**Hand-over note: bench chiller, after the visit**

The customer builds small laser and wafer-test tools. Each needs its cooling water held at a steady temperature. Their clean labs allow no refrigerant, so they want a thermoelectric (Peltier) recirculating chiller that both cools and heats. We expect to sell 1,500 a year.

**What it must do**
- Remove 600 W with water and room both at 25 °C.
- Hold any set point from 15 to 50 °C within ±0.1 °C.
- Deliver 6 L/min against 0.5 bar at the tool.
- Hold at least 0.9 L of its own water, with the level visible from the front.

**Where it stands**
- On a bench, with a wall close behind that leaves room only for hoses. About 100 mm is free at each side.
- At most 250 mm wide, 520 mm deep and 440 mm high, without plugs and hoses.
- At most 25 kg dry, since one person lifts it.
- Room air 15 to 30 °C, up to 60% humidity, some dust.

**What it connects to**
- Hoses with R 3/8 taper fittings, at the rear.
- Water or 20% glycol. The tool maker forbids copper and aluminium in the water.
- 100 to 240 V, 50/60 Hz, through a standard IEC C14 inlet, so 10 A at most.
- Serial link, external sensor and alarm contacts on 9-pin D-sub sockets.

**Safety and upkeep**
- A 12 mm test finger must not reach a moving or live part.
- A leak must stop the machine and must not reach mains parts.
- No condensation may drip onto the bench.
- Lab staff clean it without tools. A technician must be able to change the fans without opening the water circuit.

**Cost**
Works cost of 1,300 euro at most.

**Design reasoning**

Positions are in millimetres from the bench, under the middle of the front: x to the right, y to the rear, z up.

**1. What the 10 A inlet leaves for pumping heat**

At 100 V the inlet gives 1,000 W for everything. I use sixteen 40 x 40 modules, so 600 W is 37.5 W each. They run near 6 A, a third of their 18 A limit, because resistive heat grows with the square of the current. At 35 W each they take 560 W. My estimate for this point is 615 W of cooling, still to be tested.

The sinks must then shed 615 + 560 = 1,175 W. Two strings of eight modules at 6 V suit a 48 V supply. Reversing the current heats the water, so no separate heater is needed.

**2. One water plate between two layers of modules**

All sixteen modules in one layer would not fit. Four across, the sink would be about 249 wide, and 38 of fan beside it makes 287 against 250. Eight rows long, the plate would be 436, and a 98 deep tank in front makes 534 against 520. Eight modules on each face of one plate need a sink of only 149 x 250. One set of bolts then clamps both layers.

**3. A stainless plate that carries the clamping load**

Copper and aluminium are barred from the water, so the plate is stainless steel 304: a 15 mm frame, two 1 mm skins and two folded fins, vacuum brazed. Stainless conducts poorly, but the skin is thin. 615 W over 25,600 mm² is 24 kW/m², which costs 1.6 K through 1 mm.

The fins are 0.25 thick at 1 mm pitch. They spread heat into the water and hold the skins apart under the modules. At the plate's ends the skin spans 21 mm without fins. At 1.5 bar it sees 0.15 x 21² / 2 = 33 MPa.

**4. Clamping that survives settling**

Ten M6 bolts run from sink to sink, outside the plate, so they carry no heat into it. Each presses with 1,190 N. Over eight modules that is 11,900 / 12,800 = 0.93 MPa, or about 0.88 after the foam takes its share.

A plain bolt stretches only about 0.01 mm at this load, so 0.1 mm of settling would slacken it completely. Disc springs pressed by 1 mm lose about a tenth.

**5. Air from side to side**

The wall closes the rear and the sides are free. Front-to-rear air would also meet a narrower face (149 instead of 250) and a longer path (250 instead of 120). In laminar flow that is 1.68 x 2.08 = 3.5 times the pressure drop.

Two fans blow from left to right. I choose them at their working point, 185 m³/h each at 200 Pa, and not by free flow. Together they move 6.2 m³/min, which warms by 1,175 / 125 = 9.4 K. The slots are 6 wide, which stops the finger. A washable filter holds to the left side by magnets.

The fins are 42 high with gaps of 1.4, a ratio of 30 to 1. That is too slender for an extrusion die, so they are skived from 6063-T6.

**6. Water low, mains high**

With the tank on top and the electrics below, any leak would fall on live parts. I turn that round. The core sits in a sheet-steel duct whose roof, at z = 180, is the shelf for supply and controller. Pump and tank stand in front of the duct. A splash guard covers the tank, except for a slot at the filler neck, and closes the step down to the shelf.

The tank feeds the pump by gravity. A magnet-drive pump has no shaft seal to leak. A tray with a leak probe lies under the pump head and the hose joints.

**7. Tank and level**

The PP tank is 180 x 98 x 105. Filled to 8 below the top of the level window it holds about 16,000 mm² x 69.5 = 1.1 L. A rib on the tank reaches forward to the window, so the water itself shows the level. A float switch stops the machine at about 0.6 L, before the pump runs dry. A hood turns the return jet aside, and a baffle keeps air out of the suction.

**8. Keeping cold parts dry**

At 30 °C and 60% humidity the dew point is about 21 °C. With 15 °C water, 5 mm of foam brings the outer surface to about 22.5 °C. Tank, plate and the four hoses with flow are lagged. Foam masks, squeezed from 4.5 to 3.2, fill the space round the modules.

The level rib must stay bare to be seen, so it sweats inside the front panel, ahead of the tray. A rubber gutter under it leads this water through an opening in the front frame to the tray, clear of the leak probe. A foam pad stuck under the splash guard would need the guard's slot too, and would leave the lid bare in front of the filler neck, where it could drip. The lid's pad is therefore pressed over the neck before the guard slides on.

The steel noses of the rear ports stand 12.8 outside the case and would sweat over the bench. Two foam sleeves in the box, 22 in bore, 6 thick and 50 long, cover them with their fittings. The user slides one over each hose first and pushes it against the case last. These two sleeves aren't in the model yet.

**9. Steady temperature and safe stops**

A Pt1000 sensor sits in the plate beside the water outlet. A controller varies the module current continuously, since on-off switching would swing the water. Thermostats on both sinks and the plate open at 75 °C, and a frost thermostat opens at 5 °C.

**10. Case and supply**

Moulds for a case this size are hard to repay at 1,500 a year within the cost aim. Chassis, frame and covers are therefore punched and folded steel, 1.2 and 1.0 thick. Of the case, only the bowed front and the sloping console are moulded, in ABS V0.

A switching supply weighs 1.5 kg and accepts every mains voltage. A transformer of this power weighs about 7 kg and would bring the unit to 25.4 kg.

**11. Rear ports**

The outlet and return ports are stainless, Rp 3/8, and take R 3/8 fittings with tape. Tightening a fitting puts about 23 N·m on four M3 screws at a radius of 14.5. That is 400 N each, or 79 MPa.

The drain port carries a stainless ball valve with a lever and a tail for a 9 mm hose, since a plug would need a hexagon key. It stands 59 behind the rear wall. When shut, its lever points away from the other two ports.

**Making**
- Sheet parts: turret punch, press brake, clinch nuts for threads. Outer sheets are powder coated with earth points masked; inner ones are galvanised. Holes stay clear of bends.
- Front, console, cap, tank and lid: injection moulded with 1° of draft and walls near 2.5. The lid is hot-plate welded to the tank.
- Tank jacket: moulded foam. Keypad: moulded silicone. Gutter: moulded EPDM rubber. Drip tray: vacuum formed.
- Heat sinks: skived, faced, drilled and tapped.
- Ports and stubs: turned from bar.
- Films, gaskets and foam pads: die cut.
- Bought: modules, fans, pump, supply, sensors, switches, drain valve, hoses, foam sleeves, clips and screws.

**Assembly**
1. Braze and leak test the plate. Fit its tape, sensor and thermostats.
2. Stack lower sink, modules, plate, modules and upper sink. Run the bolts down, then give them one turn crosswise in four steps.
3. Slide fan plate and core into the duct. Add controller, fans and supply.
4. Stick the gutter to the front frame, then build front panel, console, tank and splash guard onto it.
5. Fit feet, ports, drain valve, tray and rear hoses to the chassis. Set the duct on its two pins, then fit the pump.
6. Lower the front so that the tank's spigots enter their hoses. Set the last clips and pressure test.
7. Connect the wiring and earths. Close the right side, left side and top.
8. Test earth bond and insulation, calibrate, run under load and drain.

**Check against the brief**
- 600 W at 25 °C: missed on paper. Of the estimated 615 W, pump heat can take 40 W and leave 575 W. The strings already take the full 48 V near 6 A, so the supply must give them a higher voltage, while the controller holds fans and pump at their 48 V. The voltage and current for 640 W, within the 7 A limit, have to be worked out and tested.
- 15 to 50 °C within ±0.1 °C: to be tested, in room air of 15 and of 30 °C.
- 6 L/min at 0.5 bar: to be tested, with water and with 20% glycol. The pump gives 8 L/min at 0.8 bar, and I allow 0.2 bar for losses inside.
- Own water 0.9 L, level visible: met, 1.1 L.
- Size 250 x 520 x 440: met, 220 x 503 x 396 over screw heads, sockets and drain valve.
- Mass 25 kg: met, 19.9 kg.
- R 3/8 fittings, C14 inlet, D-sub sockets: met. The inlet and sockets are on the right side, within the free 100 mm.
- Water or 20% glycol, no copper or aluminium in it: met. The parts that touch it are specified in stainless steel, PP and EPDM, with nickel braze, and these bear both.
- 10 A at 100 V: to be tested at the higher voltage called for above. At 48 V, with both module strings at their 7 A limit, 672 W plus 132 W for fans and pump, at an assumed 90% efficiency, is 893 W or 8.9 A. The higher voltage may add 96 W at most before the inlet's 10 A is reached, and less if the supply is less efficient.
- Test finger: met. The slots are 6 wide, and behind the open level window the tank's rib stops the finger.
- Leak stays off mains parts: met by layout. Leak stops the machine: missed at the tank's sides; the probe's response is to be tested. The tray holds only about 0.3 L, so a burst tank overflows it onto the chassis floor. It is also narrower than the tank, so a leak at the tank's sides can miss the probe, and the float then stops the machine at 0.6 L, or never if the hole is higher. A leak-sensing cable on the chassis floor beside the tray must stop it too. Its way past the return hose, which lies close over the tray's right rim, and its connection to the controller's single leak input have to be worked out.
- No drips on the bench: missed at the rear ports until their foam sleeves are added, met by layout elsewhere. The gutter takes the level rib's water to the tray; whether the tray dries by itself is to be tested.
- Cleaning without tools: met for the case, for the filter, which pulls off, and for draining the water, which the valve's lever lets out.
- Fans without opening the water circuit: met. The main fans come out to the left and the third comes away with the right side.
- Cost: not costed. Folded sheet, standard modules and bought fans serve it, but parts and labour have to be added up against the 1,300 euro before release.

One more point stays open: there is no flow switch. A blocked hose shows only through temperature and the thermostats. Either the outlet hose gets a flow switch, with an input on the controller, or the customer confirms that each tool watches its own flow. That answer is still to come.

The model that follows still lacks three changes I call for in the check above: the higher voltage for the module strings, the leak-sensing cable and the foam sleeves for the rear ports. I hold its release until all three are in, since each answers a need of the brief.

design.py (build123d, millimetres) builds the pieces and their assembly, and ends with product, the parts list, where each made piece names the folder of its shop programs. Its other words: bodies: what moves as one, the first standing still; joins: how the copies of a body hold; joints: a tree, each at 0 in the pose drawn; holds_by: the pair that keeps a setting, or hand, or load; flexible: thin and springy; stops: copies that meet at the end of a range; followers: pushed along until they touch; order: each copy with the way it comes from, and how far; show: about six seconds of the product at work; comes_out: pulls right out; in_place: wound, tied or threaded where it sits; limbs: a latch, tab or flap that bends as part of its piece; yearly: how many are made in a year; spec: the ratings, loads, sizes and flows of such a product; harnesses: wires and cables with their ends, holds and runs, cut to length; fills: oil, gas, sand, potting or vacuum in a vessel, not drawn. Part 1 of 3:

FILE: design.py
"""Air-cooled thermoelectric recirculating chiller, 600 W."""
import math

from build123d import *


# Case. Its sheets share one origin: on the floor, under the middle of the front frame.
WIDTH, DEPTH, BOTTOM, TOP = 210, 420, 10, 390
SHOULDER, SLOPE, SLOPE_L, COVER_Y = 288, 30, 202, 176
T, SKIN, LIP, COVER_LIP = 1.2, 1, 18, 20  # chassis sheet, cover sheet and their flanges
INNER = WIDTH / 2 - SKIN
SIN, COS, TAN = (f(math.radians(SLOPE)) for f in (math.sin, math.cos, math.tan))
M4, M4_CLEAR, M3_CLEAR, NUT_HOLE = 4, 4.5, 3.4, 5.4
WASHER, LUG = 0.5, 0.8  # thickness of a toothed washer and of a ring terminal
BASE_SCREWS = [(33, 19), (226, 19), (410, 19)]  # y, z
REAR_SCREWS = [(410, 270), (410, 330)]
FRAME_SCREWS = [(10, 32), (10, 243), (154, 359), (183, 352)]
COVER_SCREWS = [(226, 378), (410, 378)]
TOE_SCREWS = [(-40, 10), (40, 10)]  # x, y
FEET, FOOT_SEAT = [(x, y) for x in (-78, 78) for y in (60, 375)], 2.8
SLOT_W, SLOT_L, SLOT_PITCH, ROW_PITCH, CORE_SLOTS = 6, 26, 8, 29.5, (31, 4)
SIDE_FAN, INLET, EARTH, HANDLE = (222, 277), (114, 273), (81, 285), (280, 352)
SOCKETS, SOCKET_SCREWS = [(322, 303), (376, 303), (376, 270)], 25  # D-sub 9, IEC 60807-3
INLET_CUT, INLET_SCREWS = (27.5, 20), 40  # IEC 60320 C14
HANDLE_CUT = (102, 22)
FILTER = (280, 140)

# Front and console; console places are x and the distance up the slope.
WALL, DRAFT, FRONT_W, EDGE_PROUD, MID_PROUD = 2.5, 1, 170, 17, 24
FRONT_LOW, FRONT_TOP = 14, 262
STRIP_W, STRIP_FLOOR, STRIP_T = 60, 20.5, 0.5
WINDOW, WINDOW_Z, BEZEL, BEZEL_Z = (22, 78), 167, (28, 108), 178
FRONT_BOSSES, FRONT_BOSS_H = [(x, z) for x in (-50, 50) for z in (45, 248)], 20
CONSOLE_H, RECESS_FLOOR, PANEL_FLOOR, CAP_FLOOR = 10, 6, 4, 5
PANEL_V, RECESS, PANEL, FILM = 135, (136, 90), (97, 86), 0.25
CONSOLE_BOSSES = [(x, v) for x in (-76, 76) for v in (76, 190)]
LCD_V, LCD_FRAME, LCD_VIEW, POST_END, PCB = 148, (71.3, 24.3), (64.5, 16), -4.1, 1.6
LCD_POSTS = [(x, LCD_V + v) for x in (-37.5, 37.5) for v in (-15.5, 15.5)]
KEY_V, KEY, KEY_PITCH, KEYS, KEY_TRAVEL, KEY_TILT = 104, (13, 8), 18.5, 5, 0.25, 4.2
KEY_XS = [(i - KEYS // 2) * KEY_PITCH for i in range(KEYS)]
KEY_POSTS = [(x, KEY_V + v) for x in (-28, 28) for v in (-10.5, 13.5)]
KEYPAD, KEYPAD_H, KEYPAD_BEAD = (96, 15), PANEL_FLOOR - WALL - POST_END, 0.6
PANE = (84, 37)
SWITCH, SWITCH_CUT = (-53, 33), (32, 34)
FILLER, NECK_D, NECK_BORE, NECK_PITCH, NECK_THREAD = (36, 34), 52, 45, 4, 12
CAP_D, CAP_H, CAP_LOW, CAP_RIBS, BREATHER, GASKET, SQUEEZE = 59, 25, 8, 24, 1.2, 2, 0.3
NECK_TOP = CAP_LOW + CAP_H - WALL - GASKET + SQUEEZE

# Tank, pump and hoses
TANK_Y, TANK_W, TANK_D, TANK_Z, TANK_H = 56, 180, 98, 126, 105  # 1.1 L stands 8 under the top of the level window
SIGHT_W, SIGHT_NOSE, TANK_LEG, WELD_RIB, JACKET, LID_PAD = 25, -16, 8, 1, 5, 3
TANK_BOSSES = [(x, y) for x in (-80, 80) for y in (18, 78)]
BRACKET_Z, BRACKET_D, BRACKET_H, BRACKET_SCREWS = TANK_Z - TANK_LEG, 83, 30, [(-52, 108), (52, 108)]
LEVEL, LEVEL_TAIL, FLOAT_LOW, FLOAT_H, FLOAT_TRAVEL, GLAND_D, GLAND_H = (9, 42), 26, 22, 16, 10, 12.8, 1.6
DRAIN_X, OUT_X, RETURN_X, RETURN_Y, PORT_Z = -12, 30, 68, 30, 32
PUMP_Y, PUMP_Z, PUMP_OFFSET, MOUNT_H = 70, 54, 20, 15
PUMP_MOUNTS = [(x, PUMP_Y + y) for x in (-77, -38) for y in (-35, 35)]
SPIGOTS, SPIGOT_L, SPIGOT_ROOT, SPIGOT_BEAD, HOOD_H = [(RETURN_X, PUMP_Y), (RETURN_X, RETURN_Y)], 34, 12, 14.2, 10
BAFFLE, BAFFLE_AT, BAFFLE_GAP, BAFFLE_SCREWS = (60, 56, 2), (54, PUMP_Y), 8, [(0, -19), (0, 19)]
TUNNEL_W, TRAY, TRAY_Y, TRAY_T, LEAK_AT = 108, (106, 393, 9.5), 216.5, 1.5, (9, 34)
GUTTER, SPOUT, SPOUT_X, GUTTER_T = (62, 17, 60), (13, 28, 34), 38.5, 2  # width, reach from the front frame, height of the rim
HOSE_ID, HOSE_OD, SLEEVE_OD, HOSE_R, BORE, BEAD, BARB_L = 12, 18, 30, 26, 9, 13, 22
PORT_D, PORT_NOSE, PORT_BACK, PORT_FLANGE, PORT_FLANGE_T = 22, 14, 10, 36, 4
PORT_SCREWS = [(x, y) for x in (-10.25, 10.25) for y in (-10.25, 10.25)]
RP38, RP14, RP18 = (16.662, 1.337, 15), (13.157, 1.337, 11.5), (9.728, 0.907, 8.6)
PORT_THREAD, PORT_DRILLED = 12, 17
VALVE_STEM, LEVER_SEAT = 12, 9.55  # along the drain valve and up from its middle

CORE_X, CORE_Y, CORE_Z = 18, 280, 114
PLATE_W, PLATE_L, PLATE_H, PLATE_SKIN, PLATE_RIM, CHANNEL_W = 108, 244, 15, 1, 8, 42
WAVE_T, WAVE_PITCH, WAVES, WAVE_L, CUT_OUT_X = 0.25, 1, 41, 186, -9
STUB_X, SENSOR_X, STUB_SEAT, STUB_COLLAR, STUB_COLLAR_D = (DRAIN_X - CORE_X, OUT_X - CORE_X), 34, 7, 6, 15
MODULE, MODULE_T, FOAM_T, MODULE_X, MODULE_YS = 40, 3.2, 4.5, 25, (-72, -24, 24, 72)
LEAD_END, LEAD_Z, RED, BLACK = PLATE_W / 2 - MODULE_X, 0.7, -15, 15  # a module cools the plate when current enters by its red lead
FROST_Y, FROST_LUG, EDGE_TAPE = MODULE_YS[1], (6, 20), (19, 3)
PLATE_PINS, PIN_SEAT = [(s * (PLATE_W / 2 + EDGE_TAPE[1] + 2), y) for s in (-1, 1) for y in MODULE_YS[::3]], 7
SINK_W, SINK_L, SINK_BASE = 149, 250, 10
FIN_T, FIN_PITCH, FIN_H, FIN_L, FINS = 0.6, 2, 42, 120, 125
BOLT_X, BOLT_YS, BOLT_D, BOLT_CLEAR, END_SCREW_X = 68, (-100, -50, 0, 50, 100), 6, 6.6, 55
# Each spring stack is 8.5 high when free. 10 x 1190 N, less the foam's share, press the modules with 0.88 MPa, and with 0.8 after 0.1 of settling.
SPRING_H, SPRING_SEAT = 7.5, 1.5
COLD = PLATE_H / 2 + PLATE_SKIN  # faces of the modules, from the core's middle
HOT = COLD + MODULE_T
SINK_MID = HOT + SINK_BASE / 2
CORE_FRONT, CORE_REAR = CORE_Y - SINK_L / 2, CORE_Y + SINK_L / 2

# Duct, fans and electrics
DUCT_W, DUCT_TOP, FAN_WALL, FAN_FLOOR = 200, 180, -62, 49
CORE_PLAY = 0.3  # at each end, until the screws spring the duct's legs in
DUCT_FRONT = CORE_FRONT - CORE_PLAY - T
DUCT_SCREWS, DUCT_PINS = ([(x, CORE_Y + y) for x in row for y in (-116, 116)] for row in ((-92, 92), (-50,)))
CORE_SCREWS = [(CORE_X + x, CORE_Z + z) for x in (-END_SCREW_X, END_SCREW_X) for z in (-SINK_MID, SINK_MID)]
TAB_SCREWS, STAY = [(-52, 156), (93, 40)], (381, DUCT_TOP + 9)
FAN, FAN_T, FAN_PITCH, FAN_BORE, FAN_HUB, FAN_YS = 120, 38, 105, 116, 54, (219, 341)
SUPPLY, SUPPLY_AT, SUPPLY_Z = (41, 200, 124), (-80.5, 268), DUCT_TOP + T
SUPPLY_SCREWS = [(x, y) for x in (-10, 10) for y in (-75, 75)]
BOARD, BOARD_AT, BOARD_Z = (116, 200), (18, 271), DUCT_TOP - T + 10
BOARD_SCREWS = [(x, y) for x in (-53, 53) for y in (-95, -8, 95)]
GUARD_Y, GUARD_Z, GUARD_SCREWS = TANK_Y + TANK_D / 2 + JACKET, 236.5, [(-76, 248), (76, 248)]
GUARD_STUDS, SUPPLY_STUDS = [(-52, 162), (92, 162)], [(-51, 195), (-51, 341), (-80, 388)]  # in the duct's roof
CABLE_WAYS, CABLE_Y = {"pump": -70, "left": -36, "sensors": 45, "right": 76}, 140  # x where the wires rise through the splash guard
GROMMET, GROMMET_D, GUARD_GROMMET_D = (-51.5, CORE_Y), 14, 20
PLUGS = {"J2": "LEFT RETURN", "J3": "RIGHT RETURN", "J4": "AUX48 PUMP TACHO", "J5": "PT_OUT GND LEVEL GND LEAK GND ENABLE RUN",
         "J6": "AUX48 GND FAN1", "J11": "AUX48 GND FAN2", "J7": "AUX48 GND FAN3", "J8": "GND +5V SDA SCL +5V KEYS GND",
         "J9": "RS_A RS_B GND PT_IN GND CUT_A CUT_B LIMIT_A LIMIT_B"}  # the controller's nets, pin by pin

ON_BASE = (Align.CENTER, Align.CENTER, Align.MIN)
HANGING = (Align.CENTER, Align.CENTER, Align.MAX)
# Turns that point a piece's z to the right, left, front, rear and down.
RIGHT, LEFT, FRONT, REAR, DOWN = (90, 90, 0), (90, -90, 0), (90, 0, 0), (-90, 0, 0), (0, 180, 0)
ON_SLOPE = Location((0, 0, SHOULDER), (SLOPE, 0, 0))
TANK_RIM = Plane(ON_SLOPE.inverse() * Location((0, 0, TANK_Z + TANK_H)))  # seen from the slope, to which the filler neck stands square
CORE = Location((CORE_X, CORE_Y, CORE_Z))
PUMP = Location((DRAIN_X, PUMP_Y, PUMP_Z))
DELIVERY = Rotation(-45, 0, 0) * Location((0, -PUMP_OFFSET, 0))


def point(place, x=0, y=0, z=0):
    return list((place * Location((x, y, z))).position)


def both_sides(places, x):
    """Places on the right and left wall, z pointing outward."""
    return [Location((s * x, y, z), turn) for s, turn in ((1, RIGHT), (-1, LEFT)) for y, z in places]


def both_legs(places, out):
    """Places on the duct's front and rear leg, z pointing outward."""
    return [Location((x, y, z), turn) for y, turn in ((CORE_FRONT - out, FRONT), (CORE_REAR + out, REAR)) for x, z in places]


FANS = [Location((FAN_WALL, y, CORE_Z), LEFT) for y in FAN_YS] + [Location((INNER, *SIDE_FAN), LEFT)]
FAN_HOLES = list(GridLocations(FAN_PITCH, FAN_PITCH, 2, 2))
FAN_NUTS = [fan * at for fan in FANS[:2] for at in FAN_HOLES]
# Where screws enter the sheets' hardened clinch nuts (2.9 of thread), z pointing to the screw's head.
NUTS = [(sheet, at) for sheet, places in {
    "Chassis": both_sides(BASE_SCREWS + REAR_SCREWS, INNER) + [Location((*at, BOTTOM), DOWN) for at in FEET],
    "Front frame": both_sides(FRAME_SCREWS, INNER) + [Location((x, T, z), REAR) for x, z in GUARD_SCREWS + BRACKET_SCREWS]
    + [Location((*at, BOTTOM + T), DOWN) for at in TOE_SCREWS],
    "Right side": both_sides(COVER_SCREWS, WIDTH / 2)[:2],
    "Left side": both_sides(COVER_SCREWS, WIDTH / 2)[2:],
    "Duct": [Location((*at, BOTTOM + T), DOWN) for at in DUCT_SCREWS] + [Location((-INNER, *STAY), LEFT)],
    "Fan plate": both_legs(TAB_SCREWS, 0) + FAN_NUTS}.items() for at in places]
# Flush studs that earth each sheet, z pointing inward, and the rings on each
STUDS = [("Front frame", ON_SLOPE * Location((78, LCD_V, 0), DOWN), 1), ("Front frame", ON_SLOPE * Location((-78, LCD_V, 0), DOWN), 2),
         ("Front frame", Location((-62, 0, 68), REAR), 1), ("Top cover", Location((40, 215, TOP), DOWN), 1),
         ("Left side", Location((-WIDTH / 2, 135, 310), RIGHT), 1), ("Chassis", Location((-58, 52, BOTTOM)), 1),
         ("Splash guard", Location((20, GUARD_Y, 222), REAR), 1), ("Splash guard", Location((-15, GUARD_Y, 222), REAR), 2)]
RIGHT_SIDE, LEFT_SIDE = Location((INNER, 0, 0), RIGHT), Location((-WIDTH / 2, 0, 0), RIGHT)


def thickness(sheet):
    return SKIN if sheet in ("Right side", "Left side", "Top cover") else T


def flange(start, end, way, height, t=T):
    """A square bend of inside radius t and its leg; start to end is the outer corner."""
    edge = Vector(end) - Vector(start)
    with BuildPart() as leg:
        with BuildSketch(Plane(start, x_dir=Vector(way).cross(edge), z_dir=edge)):
            with Locations((2 * t, 2 * t)):
                Circle(2 * t)
                Circle(t, mode=Mode.SUBTRACT)
            Rectangle(2 * t, 2 * t, align=Align.MIN, mode=Mode.INTERSECT)
            with Locations((0, 2 * t)):
                Rectangle(t, height - 2 * t, align=Align.MIN)
        extrude(amount=edge.length)
    return leg.part


def holes(places, d, depth):
    with Locations(*places):
        Cylinder(d / 2, depth, align=HANGING, mode=Mode.SUBTRACT)


def clinch_holes(sheet, stands=Location()):
    for d, places in ((NUT_HOLE, [at for host, at in NUTS if host == sheet]), (M4, [at * Rotation(*DOWN) for host, at, _ in STUDS if host == sheet])):
        if places:
            holes([stands.inverse() * at for at in places], d, thickness(sheet))


def pilots(places, d, depth, z=0):
    """Drafted holes for thread-forming screws that come from below."""
    with Locations(*[(*at, z) for at in places]):
        Cone(d / 2, d / 2 - depth / 100, depth, align=ON_BASE, mode=Mode.SUBTRACT)


def neck_y(z):
    """Where the axis of the filler neck passes that height."""
    return FILLER[1] / COS + (SHOULDER - z) * TAN


def ring(outside, bore, height):
    with BuildPart() as part:
        Cylinder(outside / 2, height, align=ON_BASE)
        Hole(bore / 2)
    return part.part


# Sheet metal

def make_chassis():
    """Floor and rear wall in one sheet"""
    half = INNER - 2 * T
    with BuildPart() as chassis:
        add(flange((INNER, 22, BOTTOM), (INNER, DEPTH - 4, BOTTOM), (0, 0, 1), LIP))
        add(flange((INNER, DEPTH, BOTTOM + LIP + 2), (INNER, DEPTH, TOP - COVER_LIP), (0, -1, 0), LIP))
        mirror(about=Plane.YZ)
        with Locations((-half, 0, BOTTOM)):
            Box(2 * half, DEPTH - 2 * T, T, align=Align.MIN)
        add(flange((half, DEPTH, BOTTOM), (-half, DEPTH, BOTTOM), (0, 0, 1), TOP - SKIN - BOTTOM))
        clinch_holes("Chassis")
        holes([(*at, BOTTOM + T) for at in DUCT_SCREWS + PUMP_MOUNTS + TOE_SCREWS], M4_CLEAR, T)
        holes([(*at, BOTTOM + T) for at in DUCT_PINS], M4, T)
        with BuildSketch(Plane.XZ.offset(-DEPTH)):
            with Locations(*[(x, PORT_Z) for x in (DRAIN_X, OUT_X, RETURN_X)]):
                Circle(PORT_D / 2 + 0.25)
                with Locations(*PORT_SCREWS):
                    Circle(M3_CLEAR / 2)
            with Locations((0, SIDE_FAN[1])):
                slots(15, 4)
        extrude(amount=T, mode=Mode.SUBTRACT)
    return chassis.part


def make_front_frame():
    top = Vector(SLOPE_L * COS, SHOULDER + SLOPE_L * SIN)
    knee = SHOULDER - T * math.tan(math.radians(45 - SLOPE / 2))
    with BuildPart() as frame:
        add(flange((INNER, 0, SHOULDER - 3.5), (INNER, 0, BOTTOM + 3 * T), (0, 1, 0), LIP))
        add(flange(point(ON_SLOPE, INNER, SLOPE_L - 2), point(ON_SLOPE, INNER, 14.5), (0, SIN, -COS), 23))
        with Locations(ON_SLOPE * Location((INNER - T / 2, SLOPE_L - 12, -23))):
            Box(T, 20, 20, align=HANGING)
        mirror(about=Plane.YZ)
        with BuildSketch(Plane.YZ) as section:
            Polygon((0, BOTTOM + 3 * T), (T, BOTTOM + 3 * T), (T, knee), top + Vector(SIN, -COS) * T, top, (0, SHOULDER), align=None)
            fillet(section.vertices().sort_by_distance((0, SHOULDER, 0))[0], 2 * T)
            fillet(section.vertices().sort_by_distance((T, knee, 0))[0], T)
        extrude(amount=INNER - 2 * T, both=True)
        add(flange((INNER - 3 * T, 0, BOTTOM + T), (3 * T - INNER, 0, BOTTOM + T), (0, 1, 0), LIP))
        clinch_holes("Front frame")
        with BuildSketch(Plane.XZ):
            with Locations((0, 165)):
                Rectangle(SIGHT_W + 5, 142)
            with Locations((SPOUT_X, 28.4)):  # the gutter's spout passes here
                Rectangle(SPOUT[0] + 1, 12.4)
            with Locations(*FRONT_BOSSES):
                Circle(M3_CLEAR / 2)
        with BuildSketch(Plane(ON_SLOPE)):
            with Locations((0, PANEL_V - 2)):
                Rectangle(112, 100)
            with Locations(SWITCH):
                Rectangle(40, 40)
            with Locations(FILLER):
                Circle(NECK_D / 2 + 1.5)
            with Locations(*CONSOLE_BOSSES):
                Circle(M3_CLEAR / 2)
        extrude(amount=-T, mode=Mode.SUBTRACT)
    return frame.part


def slots(columns, rows):
    with GridLocations(SLOT_PITCH, ROW_PITCH, columns, rows):
        Rectangle(SLOT_W, SLOT_L)


def side_sheet():
    """What both sides share, lying flat with x toward the rear."""
    top = TOP - 2 * SKIN
    with BuildPart() as side:
        with BuildSketch():
            Polygon((0, BOTTOM), (DEPTH, BOTTOM), (DEPTH, top), ((top - SHOULDER) / TAN, top), (0, SHOULDER), align=None)
        extrude(amount=SKIN)
        with BuildSketch():
            with Locations(HANDLE):
                Rectangle(*HANDLE_CUT)
            with Locations(*BASE_SCREWS, *REAR_SCREWS, *FRAME_SCREWS):
                Circle(M4_CLEAR / 2)
        extrude(amount=SKIN, mode=Mode.SUBTRACT)
    return side.part


def make_left_side():
    """The air inlet"""
    with BuildPart() as side:
        add(side_sheet())
        clinch_holes("Left side", LEFT_SIDE)
        holes([(*STAY, SKIN)], M4_CLEAR, SKIN)
        with BuildSketch(), Locations((CORE_Y, CORE_Z)):
            slots(*CORE_SLOTS)
        extrude(amount=SKIN, mode=Mode.SUBTRACT)
    return side.part


def make_right_side():
    with BuildPart() as side:
        add(side_sheet())
        clinch_holes("Right side", RIGHT_SIDE)
        with BuildSketch():
            with Locations((CORE_Y, CORE_Z)):
                slots(*CORE_SLOTS)
            with Locations(SIDE_FAN):
                slots(11, 4)
                slots(15, 2)
                with GridLocations(FAN_PITCH, FAN_PITCH, 2, 2):
                    Circle(2.75)
            with Locations(INLET):
                Rectangle(*INLET_CUT)
                with GridLocations(INLET_SCREWS, 0, 2, 1):
                    Circle(M3_CLEAR / 2)
            with Locations(*SOCKETS):
                Rectangle(19, 11)
                with GridLocations(SOCKET_SCREWS, 0, 2, 1):
                    Circle(1.5)
            with Locations(EARTH):
                Circle(M4_CLEAR / 2)
        extrude(amount=SKIN, mode=Mode.SUBTRACT)
    return side.part


def make_top_cover():
    half = WIDTH / 2 + SKIN
    with BuildPart() as cover:
        add(flange((half, DEPTH, TOP), (half, COVER_Y, TOP), (0, 0, -1), COVER_LIP, SKIN))
        mirror(about=Plane.YZ)
        with Locations((0, (COVER_Y + DEPTH) / 2, TOP)):
            Box(2 * INNER, DEPTH - COVER_Y, SKIN, align=HANGING)
        holes(both_sides(COVER_SCREWS, half), M4_CLEAR, SKIN)
        clinch_holes("Top cover")
    return cover.part


def make_duct():
    """Holds the core between its legs; its roof keeps the electrics above leaks"""
    half, y, low = DUCT_W / 2, DUCT_FRONT, BOTTOM + T
    with BuildPart() as duct:
        add(flange((half, y, DUCT_TOP), (-half, y, DUCT_TOP), (0, 0, -1), DUCT_TOP - low - 2 * T))
        add(flange((half, y, low), (-half, y, low), (0, 1, 0), LIP))
        mirror(about=Plane.XZ.offset(-CORE_Y))
        with Locations((0, CORE_Y, DUCT_TOP)):
            Box(DUCT_W, SINK_L + 2 * (CORE_PLAY - T), T, align=HANGING)
        with Locations((2 * T - INNER, STAY[0] - 10, DUCT_TOP - T)):  # a tab on the left side stays it fore and aft
            Box(10, 20, T, align=Align.MIN)
        add(flange((-INNER, STAY[0] + 10, DUCT_TOP - T), (-INNER, STAY[0] - 10, DUCT_TOP - T), (0, 0, 1), LIP))
        clinch_holes("Duct")
        holes(both_legs(CORE_SCREWS + TAB_SCREWS, CORE_PLAY + T) + [(*at, low + T) for at in DUCT_PINS], M4_CLEAR, T)
        with Locations((OUT_X, CORE_Y, 0)):  # the legs straddle the hoses
            Box(TUNNEL_W, DEPTH, FAN_FLOOR - 1, align=ON_BASE, mode=Mode.SUBTRACT)
        with BuildSketch(Plane.XZ.offset(-y - T)):  # the stubs slide in along this slot
            with Locations((half, CORE_Z)):
                Rectangle(2 * SINK_W, 2 * HOT)
            with Locations((CORE_X, CORE_Z)):
                Rectangle(22, 56)
        with BuildSketch(Plane.XY.offset(DUCT_TOP - T)):
            with Locations(SUPPLY_AT), Locations(*SUPPLY_SCREWS):  # room for the heads
                Circle(5)
            with Locations(*GUARD_STUDS, *SUPPLY_STUDS):
                Circle(M4 / 2)
            with Locations(BOARD_AT), Locations(*BOARD_SCREWS):
                Circle(2.1)
            with Locations(GROMMET):
                Circle(GROMMET_D / 2)
        extrude(amount=T, mode=Mode.SUBTRACT)
    return duct.part


def make_fan_plate():
    """Carries the two fans; the core slides in on its floor, level with the screw holes"""
    length, end = SINK_L - 4 * T, DUCT_W / 2
    with BuildPart() as plate:
        add(flange((FAN_WALL, CORE_FRONT, 170), (FAN_WALL, CORE_FRONT, 146), (1, 0, 0), LIP))
        add(flange((end, CORE_FRONT, FAN_FLOOR + T), (end - 14, CORE_FRONT, FAN_FLOOR + T), (0, 0, -1), LIP))
        mirror(about=Plane.XZ.offset(-CORE_Y))
        with Locations((FAN_WALL + 2 * T, CORE_Y - length / 2, FAN_FLOOR)):
            Box(end - FAN_WALL - 2 * T, length, T, align=Align.MIN)
        add(flange((FAN_WALL, CORE_Y + length / 2, FAN_FLOOR), (FAN_WALL, CORE_Y - length / 2, FAN_FLOOR), (0, 0, 1), DUCT_TOP - 2 - FAN_FLOOR))
        clinch_holes("Fan plate")
        with BuildSketch(Plane.YZ.offset(FAN_WALL)):
            with Locations(*[(y, CORE_Z) for y in FAN_YS]):
                Circle(FAN_BORE / 2 - 1)
        extrude(amount=T, mode=Mode.SUBTRACT)
    return plate.part


def make_tank_bracket():
    """Holds the tank above the pump; the toes of its cheeks bear on the front frame"""
    half = TANK_W / 2 + 7
    with BuildPart() as bracket:
        add(flange((half, BRACKET_D, BRACKET_Z), (half, 3 * T, BRACKET_Z), (0, 0, -1), BRACKET_H))
        with Locations((half - T, T, BRACKET_Z - BRACKET_H)):
            Box(T, 2 * T, BRACKET_H / 2, align=Align.MIN)
        mirror(about=Plane.YZ)
        add(flange((TANK_W / 2, T, BRACKET_Z), (-TANK_W / 2, T, BRACKET_Z), (0, 0, -1), BRACKET_H))
        with Locations((2 * T - half, 3 * T, BRACKET_Z - T)):
            Box(2 * half - 4 * T, BRACKET_D - 3 * T, T, align=Align.MIN)
        holes([Location((x, T, z), FRONT) for x, z in BRACKET_SCREWS], M4_CLEAR, T)
        holes([(*at, BRACKET_Z) for at in TANK_BOSSES], M3_CLEAR, T)
        holes([(*at, BRACKET_Z) for at in (*SPIGOTS, LEVEL)], 18, T)
    return bracket.part


def make_splash_guard():
    """Shuts tank, pump and hoses off from the electrics, and ties the tank's top and the duct's roof to the frame"""
    half, top, tab = INNER - 2, GUARD_Z + T, GUARD_SCREWS[1][0]
    with BuildPart() as guard:
        add(flange((tab - 10, T, GUARD_Z), (tab + 10, T, GUARD_Z), (0, 0, 1), LIP))
        mirror(about=Plane.YZ)
        with Locations((-half, 3 * T, GUARD_Z)):
            Box(2 * half, GUARD_Y - 4 * T, T, align=Align.MIN)
        add(flange((-half, GUARD_Y + T, top), (half, GUARD_Y + T, top), (0, 0, -1), top - DUCT_TOP - 2 * T))
        add(flange((half, GUARD_Y, DUCT_TOP), (-half, GUARD_Y, DUCT_TOP), (0, 1, 0), GUARD_STUDS[0][1] + 5.5 - GUARD_Y))
        with Locations((FILLER[0], 0, GUARD_Z)):  # it slides over the filler neck from behind
            Box(NECK_D + 6, 2 * (neck_y(GUARD_Z) + 34), T, align=ON_BASE, mode=Mode.SUBTRACT)
        clinch_holes("Splash guard")
        holes([Location((x, T, z), FRONT) for x, z in GUARD_SCREWS] + [(*at, DUCT_TOP + T) for at in GUARD_STUDS], M4_CLEAR, T)
        holes([(x, CABLE_Y, DUCT_TOP + T) for x in CABLE_WAYS.values()], GUARD_GROMMET_D, T)
    return guard.part


def make_supply_plate():
    """Lifts off three studs together with the supply"""
    with BuildPart() as plate:
        with BuildSketch():
            with Locations((SUPPLY_AT[0], SUPPLY_AT[1] + 15)):
                Rectangle(SUPPLY[0] - 2, SUPPLY[1] + 26)
            with Locations(*SUPPLY_STUDS[:2]), Locations((-4, 0)):
                Rectangle(22, 24)
        extrude(amount=T)
        holes([(*at, T) for at in SUPPLY_STUDS] + [Location(SUPPLY_AT) * Location((*at, T)) for at in SUPPLY_SCREWS], M4_CLEAR, T)
    return plate.part


# Front and console

def bowed_plan(inset):
    """The bow of the front, seen from above."""
    rise = MID_PROUD - EDGE_PROUD
    radius = (FRONT_W ** 2 / 4 + rise ** 2) / (2 * rise)
    with BuildSketch() as plan:
        with Locations((0, radius - MID_PROUD)):
            Circle(radius - inset)
    return plan.sketch


def front_form(inset):
    """Outside (inset 0) or hollow of the front panel, face up."""
    with BuildPart() as form:
        with BuildSketch(), Locations((0, FRONT_LOW + inset)):
            Rectangle(FRONT_W - 2 * inset, FRONT_TOP, align=(Align.CENTER, Align.MIN))
        extrude(amount=MID_PROUD + 1, taper=DRAFT)
        with BuildSketch(Plane(Rotation(*REAR))):
            add(bowed_plan(inset))
            with Locations((0, inset - STRIP_FLOOR)):
                Trapezoid(STRIP_W + 2 * inset + 1, 5, 85, align=(Align.CENTER, Align.MAX), mode=Mode.SUBTRACT)
        extrude(amount=FRONT_TOP - 0.4, mode=Mode.INTERSECT)
        fillet(form.edges().filter_by(lambda e: e.length > 200 and abs(e.center().X) > 60 and e.center().Z > 1), 3 - inset)
    return form.part


def make_front_panel():
    with BuildPart() as panel:
        add(front_form(0))
        add(front_form(WALL), mode=Mode.SUBTRACT)
        with BuildSketch(), Locations(*FRONT_BOSSES):
            Circle(2.9)
        extrude(amount=FRONT_BOSS_H, taper=-DRAFT)
        pilots(FRONT_BOSSES, 2.35, FRONT_BOSS_H - 1.3)
        with BuildSketch(Plane.XY.offset(STRIP_FLOOR)), Locations((0, BEZEL_Z)):
            RectangleRounded(*BEZEL, 2)
        extrude(amount=1)
        with BuildSketch(), Locations((0, WINDOW_Z)):
            RectangleRounded(*WINDOW, 4)
        extrude(amount=MID_PROUD, taper=-DRAFT, mode=Mode.SUBTRACT)
    return panel.part


def make_centre_strip():
    with BuildPart() as strip:
        with BuildSketch():
            with Locations((0, FRONT_LOW + 4)):
                Rectangle(STRIP_W - 0.5, FRONT_TOP - FRONT_LOW - 4.5, align=(Align.CENTER, Align.MIN))
            with Locations((0, BEZEL_Z)):
                RectangleRounded(BEZEL[0] + 0.6, BEZEL[1] + 0.6, 2, mode=Mode.SUBTRACT)
        extrude(amount=STRIP_T)
    return strip.part


def console_form(inset):
    """Outside (inset 0) or hollow of the console, with the frame's slope as z = 0."""
    with BuildPart() as form:
        with BuildSketch(Plane.XY.offset(-30)), Locations((0, SLOPE_L - inset)):
            Rectangle(FRONT_W + 1 - 2 * inset, 260, align=(Align.CENTER, Align.MAX))
        extrude(amount=30 + CONSOLE_H - inset, taper=DRAFT)
        with BuildSketch(Plane(Rotation(-SLOPE, 0, 0)).offset(FRONT_TOP - SHOULDER)):
            add(bowed_plan(inset))
        extrude(amount=200, mode=Mode.INTERSECT)
        fillet(form.faces().sort_by(Axis.Z)[-1].edges(), 3 - inset)
        for (width, length), floor in ((RECESS, RECESS_FLOOR), (PANEL, PANEL_FLOOR)):
            with BuildSketch(Plane.XY.offset(floor - inset)), Locations((0, PANEL_V)):
                RectangleRounded(width + 2 * inset, length + 2 * inset, 2 + inset)
            extrude(amount=CONSOLE_H, taper=-3, mode=Mode.SUBTRACT)
        with BuildSketch(Plane.XY.offset(CAP_FLOOR - inset)), Locations((FILLER[0], FILLER[1] - 40)):
            SlotCenterToCenter(80, 78 + 2 * inset, rotation=90)  # spills run off to the front
        extrude(amount=CONSOLE_H, taper=-3, mode=Mode.SUBTRACT)
    return form.part


def behind_frame():
    """The room behind the front frame, in the console's coordinates."""
    with BuildPart() as room:
        with BuildSketch(Plane.YZ):
            Polygon((0, 0), (-100 * SIN, -100 * COS), (300, -100 * COS), (300, 0), align=None)
        extrude(amount=WIDTH, both=True)
    return room.part


def key_row(play, mode=Mode.ADD):
    with GridLocations(KEY_PITCH, 0, KEYS, 1):
        RectangleRounded(KEY[0] + play, KEY[1] + play, 2, mode=mode)


def make_console():
    with BuildPart() as console:
        add(console_form(0))
        add(console_form(WALL), mode=Mode.SUBTRACT)
        add(behind_frame(), mode=Mode.SUBTRACT)
        with BuildSketch(), Locations(*CONSOLE_BOSSES):
            Circle(2.9)
        extrude(amount=CONSOLE_H - WALL, taper=-DRAFT)
        pilots(CONSOLE_BOSSES, 2.35, CONSOLE_H - WALL)
        with BuildSketch(Plane.XY.offset(POST_END)), Locations(*LCD_POSTS, *KEY_POSTS):
            Circle(2.3)
        extrude(amount=KEYPAD_H, taper=-DRAFT)
        pilots(LCD_POSTS + KEY_POSTS, 1.75, KEYPAD_H, POST_END)
        with BuildSketch(Plane.XY.offset(1)):
            with Locations((0, LCD_V)):
                Rectangle(LCD_FRAME[0] + 0.6, LCD_FRAME[1] + 0.6)
            with Locations((0, KEY_V)):
                key_row(0.6)
            with Locations(SWITCH):
                Rectangle(*SWITCH_CUT)
            with Locations(FILLER):
                Circle(NECK_D / 2 + 1.5)
        with BuildSketch(Plane.XY.offset(PANEL_FLOOR - FILM)), Locations((0, LCD_V)):
            RectangleRounded(PANE[0] + 0.6, PANE[1] + 0.6, 2)
        extrude(amount=CONSOLE_H, mode=Mode.SUBTRACT)
    return console.part


def make_display_pane():
    """Clear film, stuck down all round between console and overlay."""
    with BuildPart() as pane:
        with BuildSketch():
            RectangleRounded(*PANE, 2)
        extrude(amount=FILM)
    return pane.part


def make_overlay():
    with BuildPart() as overlay:
        with BuildSketch():
            RectangleRounded(PANEL[0] - 1, PANEL[1] - 1, 2)
            with Locations((0, LCD_V - PANEL_V)):
                RectangleRounded(LCD_VIEW[0], LCD_VIEW[1] + 4, 1, mode=Mode.SUBTRACT)
            with Locations((0, KEY_V - PANEL_V)):
                key_row(1, Mode.SUBTRACT)
        extrude(amount=FILM)
    return overlay.part


def make_keypad():
    """Five keys on a skin that spans the key board's switches, 0.3 above them; the board squeezes its bead against the console."""
    with BuildPart() as pad:
        with BuildSketch():
            RectangleRounded(*KEYPAD, 2.5)
        extrude(amount=KEYPAD_H)
        offset(amount=-1, openings=pad.faces().sort_by(Axis.Z)[0])
        with BuildSketch(Plane.XY.offset(KEYPAD_H)):
            key_row(0)
        extrude(amount=3.8, taper=2)
        with BuildSketch(Plane.XY.offset(KEYPAD_H)):
            RectangleRounded(*KEYPAD, 2.5)
            offset(amount=-1, mode=Mode.SUBTRACT)
        extrude(amount=KEYPAD_BEAD)
    return pad.part


def make_key_board():
    with BuildPart() as board:
        with Locations((0, 1.5)):
            Box(102, 34, PCB, align=ON_BASE)
        holes([(x, v - KEY_V, PCB) for x, v in KEY_POSTS], 2.7, PCB)
    return board.part


def make_controller():
    with BuildPart() as board:
        Box(*BOARD, PCB, align=ON_BASE)
        holes([(*at, PCB) for at in BOARD_SCREWS], 3.2, PCB)
    return board.part


# Tank

def tank_plan(inset):
    """The tank's outline with the sight rib that stands behind the level window."""
    with BuildSketch() as plan:
        with Locations((0, TANK_Y)):
            RectangleRounded(TANK_W - 2 * inset, TANK_D - 2 * inset, 9 - inset)
        with Locations((0, SIGHT_NOSE + 30)):
            SlotOverall(60 - 2 * inset, SIGHT_W - 2 * inset, rotation=90)
        fillet(plan.vertices().sort_by_distance((0, TANK_Y - TANK_D / 2 + inset, 0))[:2], 1.5 + inset)
    return plan.sketch


def tank_form(inset):
    """Outside (inset 0) or hollow of the tank, its underside on z = 0."""
    with BuildPart() as form:
        with BuildSketch(Plane.XY.offset(TANK_H)):
            add(tank_plan(inset))
        with BuildSketch(Plane.XY.offset(inset)):
            add(tank_plan(inset + (TANK_H - inset) * math.tan(math.radians(DRAFT))))
        loft(ruled=True)
        fillet(form.edges().group_by(Axis.Z)[0], 3.5 - inset)
    return form.part


def return_bore():
    with BuildPart() as bore, Locations((*SPIGOTS[1], -SPIGOT_L)):
        Cone(BORE / 2 + 0.2, BORE / 2 - 0.25, SPIGOT_L + WALL + HOOD_H, align=ON_BASE)
    return bore.part


def tank_hollow():
    with BuildPart() as hollow:
        add(tank_form(WALL))
        with Locations((*SPIGOTS[0], WALL)):
            Cone(BORE / 2, BORE / 2 + 0.4, SPIGOT_L + WALL, align=HANGING)
    return hollow.part


def spigot():
    """A beaded hose tail under the tank."""
    r, bead, tip = HOSE_ID / 2, SPIGOT_BEAD / 2, -SPIGOT_L
    with BuildPart() as tail:
        with BuildSketch(Plane.XZ):
            Polygon((0, 0), (0, tip), (r + 0.1, tip), (bead, tip + 4), (bead, tip + 5), (r + 0.4, tip + 6), (r + 0.4, -SPIGOT_ROOT),
                    (bead + 0.3, -SPIGOT_ROOT), (bead + 0.5, 0), align=None)
        revolve()
    return tail.part


def make_tank():
    with BuildPart() as tank:
        add(tank_form(0))
        with Locations(*SPIGOTS):
            add(spigot())
        add(tank_hollow(), mode=Mode.SUBTRACT)
        with BuildSketch(Plane.XY.offset(WALL)), Locations(SPIGOTS[1]):  # a hood turns the return jet aside, so that it draws no air in
            Circle(BORE / 2 - 0.3)
            Rectangle(5, 14)
        extrude(amount=HOOD_H + 2, taper=DRAFT)
        add(return_bore(), mode=Mode.SUBTRACT)
        with Locations((*LEVEL, WALL)):  # the level switch seats on this rim, with its O-ring squeezed 20%
            Cone(GLAND_D / 2 + 2, GLAND_D / 2 + 1.9, GLAND_H, align=ON_BASE)
            Cone(GLAND_D / 2 - 0.05, GLAND_D / 2, GLAND_H, align=ON_BASE, mode=Mode.SUBTRACT)
        with Locations((*BAFFLE_AT, WALL + BAFFLE_GAP)), Locations(*BAFFLE_SCREWS):
            Cone(3.2, 3, BAFFLE_GAP, align=HANGING)
            Cone(1.05, 1.13, BAFFLE_GAP, align=HANGING, mode=Mode.SUBTRACT)
        with Locations(*TANK_BOSSES):
            Cone(3.2, 3.4, TANK_LEG, align=HANGING)
        pilots(TANK_BOSSES, 2.25, TANK_LEG, -TANK_LEG)
        holes([(*LEVEL, WALL)], 8.2, WALL)
    return tank.part


def make_baffle():
    """Water reaches the suction under its rim at 0.15 m/s, too slowly to draw air at the lowest level"""
    with BuildPart() as baffle:
        with BuildSketch():
            RectangleRounded(*BAFFLE[:2], 5)
            with Locations(*BAFFLE_SCREWS):
                Circle(M3_CLEAR / 2, mode=Mode.SUBTRACT)
        extrude(amount=BAFFLE[2])
    return baffle.part


def neck_cone(d, top):
    """Widens by its draft from the top of the filler neck down past the lid."""
    with BuildPart() as cone, Locations((*FILLER, top)):
        Cone(d / 2 + 2.5, d / 2, 140, align=HANGING)
    return cone.part


def make_tank_lid():
    """Its rib is hot-plate welded to the tank's rim; both are drawn as welded"""
    with BuildPart() as lid:
        add(neck_cone(NECK_D, NECK_TOP - NECK_THREAD))
        split(bisect_by=TANK_RIM.offset(WELD_RIB + 1))
        with Locations((*FILLER, NECK_TOP)):
            Cylinder(NECK_D / 2, NECK_THREAD, align=HANGING)
        for sections, mode in ((((0, 0), (WELD_RIB, -0.7), (WELD_RIB + WALL, 0.9)), Mode.ADD), (((0, WALL), (WELD_RIB, WALL + 0.7)), Mode.SUBTRACT)):
            for height, inset in sections:  # the flanks lean, since the mould opens along the neck
                with BuildSketch(TANK_RIM.offset(height)):
                    add(tank_plan(inset))
            loft(ruled=True, mode=mode)
        add(neck_cone(NECK_BORE, NECK_TOP), mode=Mode.SUBTRACT)
    return lid.part


def make_tank_jacket():
    """A cup of closed-cell foam that keeps the tank from sweating"""
    with BuildPart() as jacket:
        with BuildSketch(Plane.XY.offset(TANK_H - 2)), Locations((0, TANK_Y)):
            RectangleRounded(TANK_W + 2 * JACKET, TANK_D + 2 * JACKET, 9 + JACKET)
        extrude(amount=2 - TANK_H - TANK_LEG, taper=DRAFT)
        add(tank_form(0), mode=Mode.SUBTRACT)
        with BuildSketch(Plane.XY.offset(-TANK_LEG)):
            for places, radius in ((TANK_BOSSES, 3.6), (SPIGOTS, 7.8), ([LEVEL], 9)):
                with Locations(*places):
                    Circle(radius)
        extrude(amount=TANK_LEG + 0.5, taper=DRAFT, mode=Mode.SUBTRACT)
        with BuildSketch(Plane.XY.offset(-TANK_LEG)), Locations((DRAIN_X, GUARD_Y - 7), (OUT_X, GUARD_Y + 7)):  # the hoses' sleeves lie here
            RectangleRounded(28, 40, 4)
        extrude(amount=TANK_LEG + 4, taper=3, mode=Mode.SUBTRACT)
    return jacket.part


def make_lid_pad():
    """Pressed over the filler neck; the splash guard squeezes it by a third: it lags the lid and holds the tank down"""
    with BuildPart() as pad:
        with BuildSketch(), Locations((0, TANK_Y)):
            RectangleRounded(TANK_W + 6, TANK_D + 6, 6)
        extrude(amount=LID_PAD)
        add(Location((0, 0, LID_PAD - GUARD_Z)) * ON_SLOPE * neck_cone(NECK_D, NECK_TOP - NECK_THREAD), mode=Mode.SUBTRACT)
    return pad.part


def gutter_form(inset):
    """Outside (inset 0) or hollow of the gutter, whose floor falls to the right and to the rear."""
    with BuildPart() as form:
        with Locations((SPOUT_X + (SPOUT[0] - GUTTER[0]) / 2, -GUTTER[1] / 2)):
            Box(GUTTER[0] - 2 * inset, GUTTER[1] - 2 * inset, GUTTER[2], align=ON_BASE)
        with Locations((SPOUT_X, -5)):
            Box(SPOUT[0] - 2 * inset, SPOUT[1] + 5 + inset, GUTTER[2] if inset else SPOUT[2], align=(Align.CENTER, Align.MIN, Align.MIN))
        split(bisect_by=Plane((0, 0, 28.5 + inset), z_dir=(0.08, 0.08, 1)))
    return form.part


def make_gutter():
    """Takes the level rib's sweat through the front frame to the drip tray"""
    with BuildPart() as gutter:
        add(gutter_form(0))
        add(gutter_form(GUTTER_T), mode=Mode.SUBTRACT)
    return gutter.part


def tray_form(inset):
    """Outside (inset 0) or hollow of the drip tray, which passes round the nuts of the feet."""
    with BuildPart() as form:
        with BuildSketch(Plane.XY.offset(TRAY[2])) as plan:
            with Locations((OUT_X, TRAY_Y)):
                Rectangle(*TRAY[:2])
            with Locations(*FEET[2:]), Locations((3, 0)):
                Trapezoid(56, 16, 45, rotation=90, mode=Mode.SUBTRACT)
            fillet(plan.vertices(), 8)
            offset(amount=-inset)
        extrude(amount=inset - TRAY[2], taper=5)
        fillet(form.edges().group_by(Axis.Z)[0], 3.5 - inset)
    return form.part


def make_drip_tray():
    """Lies under the pump head and every hose joint"""
    with BuildPart() as tray:
        add(tray_form(0))
        add(tray_form(TRAY_T), mode=Mode.SUBTRACT)
    return tray.part


def cap_hollow():
    roof, r = CAP_H - WALL, NECK_D / 2
    with BuildPart() as hollow:
        with BuildSketch(Plane.XZ):
            Polygon((0, 0), (r + 0.7, 0), (r + 0.4, 8), (r, 9), (r, roof), (20.5, roof), (19.5, roof - 8), (0, roof - 8), align=None)
        revolve()
    return hollow.part


def make_cap():
    with BuildPart() as cap:
        Cone(CAP_D / 2, CAP_D / 2 - 0.5, CAP_H, align=ON_BASE)
        with Locations((0, 0, CAP_H)):
            Cone(17, 18, 8, align=HANGING, mode=Mode.SUBTRACT)
        fillet(cap.edges().filter_by(GeomType.CIRCLE).filter_by_position(Axis.Z, 1, CAP_H), 1.2)
        with BuildSketch(), PolarLocations(CAP_D / 2 - 0.6, CAP_RIBS):
            RectangleRounded(2.4, 3.2, 0.7)
        extrude(amount=CAP_H - 2, taper=DRAFT)
        add(cap_hollow(), mode=Mode.SUBTRACT)
        holes([(0, 0, CAP_H)], BREATHER, CAP_H)  # keeps the tank at room pressure
    return cap.part


def make_cap_gasket():
    return ring(NECK_D - 0.5, 40, GASKET)


def make_neck_seal():
    return ring(66, NECK_D - 1, GASKET)  # stretched over the neck


# Thermal core and ports

PLATE_CUT_OUTS = [Location((CUT_OUT_X, -PLATE_L / 2, 0), FRONT), Location((PLATE_W / 2 + FROST_LUG[0], FROST_Y, 0), RIGHT)]  # too hot, too cold


def make_plate_frame():
    """Water runs back along one channel and forward along the other."""
    with BuildPart() as frame:
        with BuildSketch() as plan:
            Rectangle(PLATE_W, PLATE_L)
            Rectangle(PLATE_W - 2 * PLATE_RIM, PLATE_L - 2 * PLATE_RIM, mode=Mode.SUBTRACT)
            with Locations((0, -PLATE_L / 2)):
                Rectangle(2 * MODULE_X - CHANNEL_W, (PLATE_L + WAVE_L) / 2, align=(Align.CENTER, Align.MIN))
                Rectangle(6 - CUT_OUT_X, PLATE_RIM + 6, align=(Align.MAX, Align.MIN))  # backs the thermostat's hole
            with Locations((PLATE_W / 2, FROST_Y)):
                Rectangle(*FROST_LUG, align=(Align.MIN, Align.CENTER))
            fillet(plan.vertices(), 1.5)
        extrude(amount=PLATE_H / 2, both=True)
        holes([Location((x, -PLATE_L / 2, 0), FRONT) for x in STUB_X], HOSE_ID, PLATE_RIM)
        holes([Location((SENSOR_X, -PLATE_L / 2, 0), FRONT)], RP18[0], PLATE_RIM)  # Rp 1/8
        for d, depth in ((M4, 7.5), (3.3, 10)):
            holes(PLATE_CUT_OUTS, d, depth)
    return frame.part


def make_plate_skin():
    with BuildPart() as skin:
        with BuildSketch():
            RectangleRounded(PLATE_W, PLATE_L, 1.5)
        extrude(amount=PLATE_SKIN)
    return skin.part


def make_plate_fin():
    """Folded strip: takes heat from the water and carries the modules' clamping load."""
    with BuildPart() as fin:
        with BuildSketch(Plane.XZ):
            with Locations((-WAVE_T / 2, 0)):
                Rectangle((WAVES - 1) * WAVE_PITCH + WAVE_T, PLATE_H, align=Align.MIN)
            with Locations(*[(i * WAVE_PITCH + WAVE_T / 2, WAVE_T if i % 2 else -WAVE_T) for i in range(WAVES - 1)]):
                Rectangle(WAVE_PITCH - WAVE_T, PLATE_H, align=Align.MIN, mode=Mode.SUBTRACT)
        extrude(amount=-WAVE_L)
    return fin.part


def barb(root):
    """Radius and z along a beaded tail for 12 mm hose, from its tip down to its root."""
    tip = root + BARB_L
    return [(5.5, tip), (BEAD / 2, tip - 3), (BEAD / 2, tip - 4.5), (HOSE_ID / 2, tip - 6), (HOSE_ID / 2, root)]


STUB_TAIL = barb(STUB_COLLAR) + [(STUB_COLLAR_D / 2, STUB_COLLAR), (STUB_COLLAR_D / 2, 0)]
STUB_NOSE = [(5.5, -STUB_SEAT), (5.96, 0.5 - STUB_SEAT), (5.96, 0)]  # 0.04 of gap for the braze
PORT_TAIL = barb(PORT_BACK) + [(PORT_D / 2, PORT_BACK), (PORT_D / 2, PORT_FLANGE_T), (PORT_FLANGE / 2, PORT_FLANGE_T), (PORT_FLANGE / 2, 0)]
PORT_HEAD = [(PORT_D / 2 - 0.5, -PORT_NOSE), (PORT_D / 2, 0.5 - PORT_NOSE), (PORT_D / 2, 0)]


def make_stub():
    with BuildPart() as stub:
        with BuildSketch(Plane.XZ):
            Polygon((BORE / 2, -STUB_SEAT), *STUB_NOSE, *STUB_TAIL[::-1], (BORE / 2, STUB_COLLAR + BARB_L), align=None)
        revolve()
    return stub.part


def make_port(thread=RP38):
    """Rp 3/8 outside the rear wall, a hose tail inside; four screws bear the 23 N m of a fitting."""
    gauge, _, drill = thread
    with BuildPart() as port:
        with BuildSketch(Plane.XZ):
            Polygon((BORE / 2, -PORT_NOSE), *PORT_HEAD, *PORT_TAIL[::-1], (BORE / 2, PORT_BACK + BARB_L), align=None)
        revolve()
        mouth = [Location((0, 0, -PORT_NOSE), DOWN)]
        holes(mouth, gauge, PORT_THREAD)
        holes(mouth, drill, PORT_DRILLED)
        with Locations((0, 0, PORT_DRILLED - PORT_NOSE)):
            Cone(drill / 2, 0, drill / 2 * math.tan(math.radians(20)), align=ON_BASE, mode=Mode.SUBTRACT)
        with Locations(*PORT_SCREWS):
            Hole(1.5)
    return port.part


def make_drain_port():
    return make_port(RP14)  # Rp 1/4


BOLTS = [(x, y) for x in (-BOLT_X, BOLT_X) for y in BOLT_YS]
SINK_END_HOLES = [(x, s) for x in (-END_SCREW_X, END_SCREW_X) for s in (-1, 1)] + [(0, -1)]  # x, front or rear end


def heat_sink(bolt_hole):
    with BuildPart() as sink:
        Box(SINK_W, SINK_L, SINK_BASE, align=ON_BASE)
        holes([(*at, SINK_BASE) for at in BOLTS], bolt_hole, SINK_BASE)
        ends = [Location((x, s * SINK_L / 2, SINK_BASE / 2), (-90 * s, 0, 0)) for x, s in SINK_END_HOLES]
        holes(ends, M4, 10)
        holes(ends, 3.3, 13)
        with Locations(*[(0, (FIN_T - SINK_L) / 2 + i * FIN_PITCH, SINK_BASE) for i in range(FINS)]):
            Box(FIN_L, FIN_T, FIN_H, align=ON_BASE)
    return sink.part


def make_upper_heat_sink():
    return heat_sink(BOLT_CLEAR)


def make_lower_heat_sink():
    """Tapped for all ten tie bolts; four pins centre the liquid plate on it."""
    with BuildPart() as sink:
        add(heat_sink(BOLT_D))
        holes([Location((*at, 0), DOWN) for at in PLATE_PINS], 4, PIN_SEAT)
    return sink.part


def make_foam_mask():
    """Squeezed 29%, it keeps moist air off the plate and the modules, whose leads press into its rim."""
    with BuildPart() as mask:
        with BuildSketch():
            Rectangle(PLATE_W, PLATE_L)
            with Locations(*[(x, y) for x in (-MODULE_X, MODULE_X) for y in MODULE_YS]):
                Rectangle(MODULE + 0.5, MODULE + 0.5, mode=Mode.SUBTRACT)
        extrude(amount=FOAM_T)
    return mask.part


# Bought parts

def make_screw(d, length, head, height):
    """Pan head with a cross recess."""
    with BuildPart() as screw:
        Cylinder(head / 2, height, align=ON_BASE)
        fillet(screw.edges().sort_by(Axis.Z)[-1], height / 2)
        with Locations(Location((0, 0, height)), Location((0, 0, height), 90)):
            Box(head / 2, d / 5, height, mode=Mode.SUBTRACT)
        Cylinder(d / 2, length, align=HANGING)
    return screw.part


def hexagon(flats, height):
    with BuildPart() as prism:
        with BuildSketch():
            RegularPolygon(flats / 2, 6, major_radius=False)
        extrude(amount=height)
    return prism.part


def make_nut(d, flats, height):
    with BuildPart() as nut:
        add(hexagon(flats, height))
        Hole(d / 2)
    return nut.part


def make_clinch_nut():
    with BuildPart() as nut:
        Cylinder(3.95, 2, align=ON_BASE)
        Cylinder(NUT_HOLE / 2, 0.9, align=HANGING)
        Hole(M4 / 2)
    return nut.part


def make_clinch_stud(length=10):
    with BuildPart() as stud:
        Cylinder(M4 / 2, length, align=ON_BASE)
    return stud.part


def make_inlet_screw():
    with BuildPart() as screw:
        Cone(1.5, 3.36, 1.86, align=HANGING)
        Cylinder(1.5, 10, align=HANGING)
        add(hexagon(2, -1.2), mode=Mode.SUBTRACT)
    return screw.part


def make_tie_bolt():
    with BuildPart() as bolt:
        Cylinder(5, 6, align=ON_BASE)
        Cylinder(BOLT_D / 2, 55, align=HANGING)
        with Locations((0, 0, 2.7)):
            add(hexagon(5, 4), mode=Mode.SUBTRACT)
    return bolt.part


def make_jack_screw():
    with BuildPart() as screw:
        add(hexagon(4.8, 5))
        Cylinder(1.3, 5, align=HANGING)
        holes([(0, 0, 5)], 2.6, 4)
    return screw.part


def make_drain_valve():
    """Drawn shut, with its stem toward y."""
    with BuildPart() as valve:
        Cylinder(RP14[0] / 2, 10, align=HANGING)
        add(hexagon(19, 24))
        Cylinder(4.5, 45, align=ON_BASE)  # hose tail
        with Locations(Location((0, 0, VALVE_STEM), REAR)):
            Cylinder(3, LEVER_SEAT + 2.55, align=ON_BASE)
        with Locations(Location((0, LEVER_SEAT + 2.55, VALVE_STEM), REAR)):
            Cylinder(5, 2, align=ON_BASE)
        holes([(0, 0, 45)], 6, 27)
    return valve.part


def make_drain_lever():
    with BuildPart() as lever:
        with BuildSketch():
            with Locations((13, 0)):
                SlotOverall(38, 12)
            Circle(3.05, mode=Mode.SUBTRACT)
        extrude(amount=2.5)
    return lever.part


def make_foot():
    with BuildPart() as foot:
        Cone(10, 8.5, BOTTOM, align=ON_BASE)
        with Locations((0, 0, BOTTOM)):
            CounterBoreHole(2.15, 4.5, BOTTOM - FOOT_SEAT)
    return foot.part


def make_pump_mount():
    with BuildPart() as mount:
        Cylinder(7.5, MOUNT_H, align=ON_BASE)
        holes([(0, 0, MOUNT_H), Rotation(*DOWN)], M4, 4)
    return mount.part


def make_grommet(hole, bore, outside):
    with BuildPart() as grommet:
        with Locations((0, 0, -0.75)):
            Cylinder(outside / 2, 5.5)
            Cylinder(outside / 2, 1.5, mode=Mode.SUBTRACT)
            Cylinder(hole / 2, 1.5)
        Hole(bore / 2)
    return grommet.part


def make_air_filter():
    with BuildPart() as screen:
        with BuildSketch():
            RectangleRounded(*FILTER, 5)
            with GridLocations(65, 61, 4, 2):
                Rectangle(63, 59, mode=Mode.SUBTRACT)
        extrude(amount=3.5)
        with Locations((0, 0, 3)):
            Box(FILTER[0] - 10, FILTER[1] - 10, 0.3)
    return screen.part
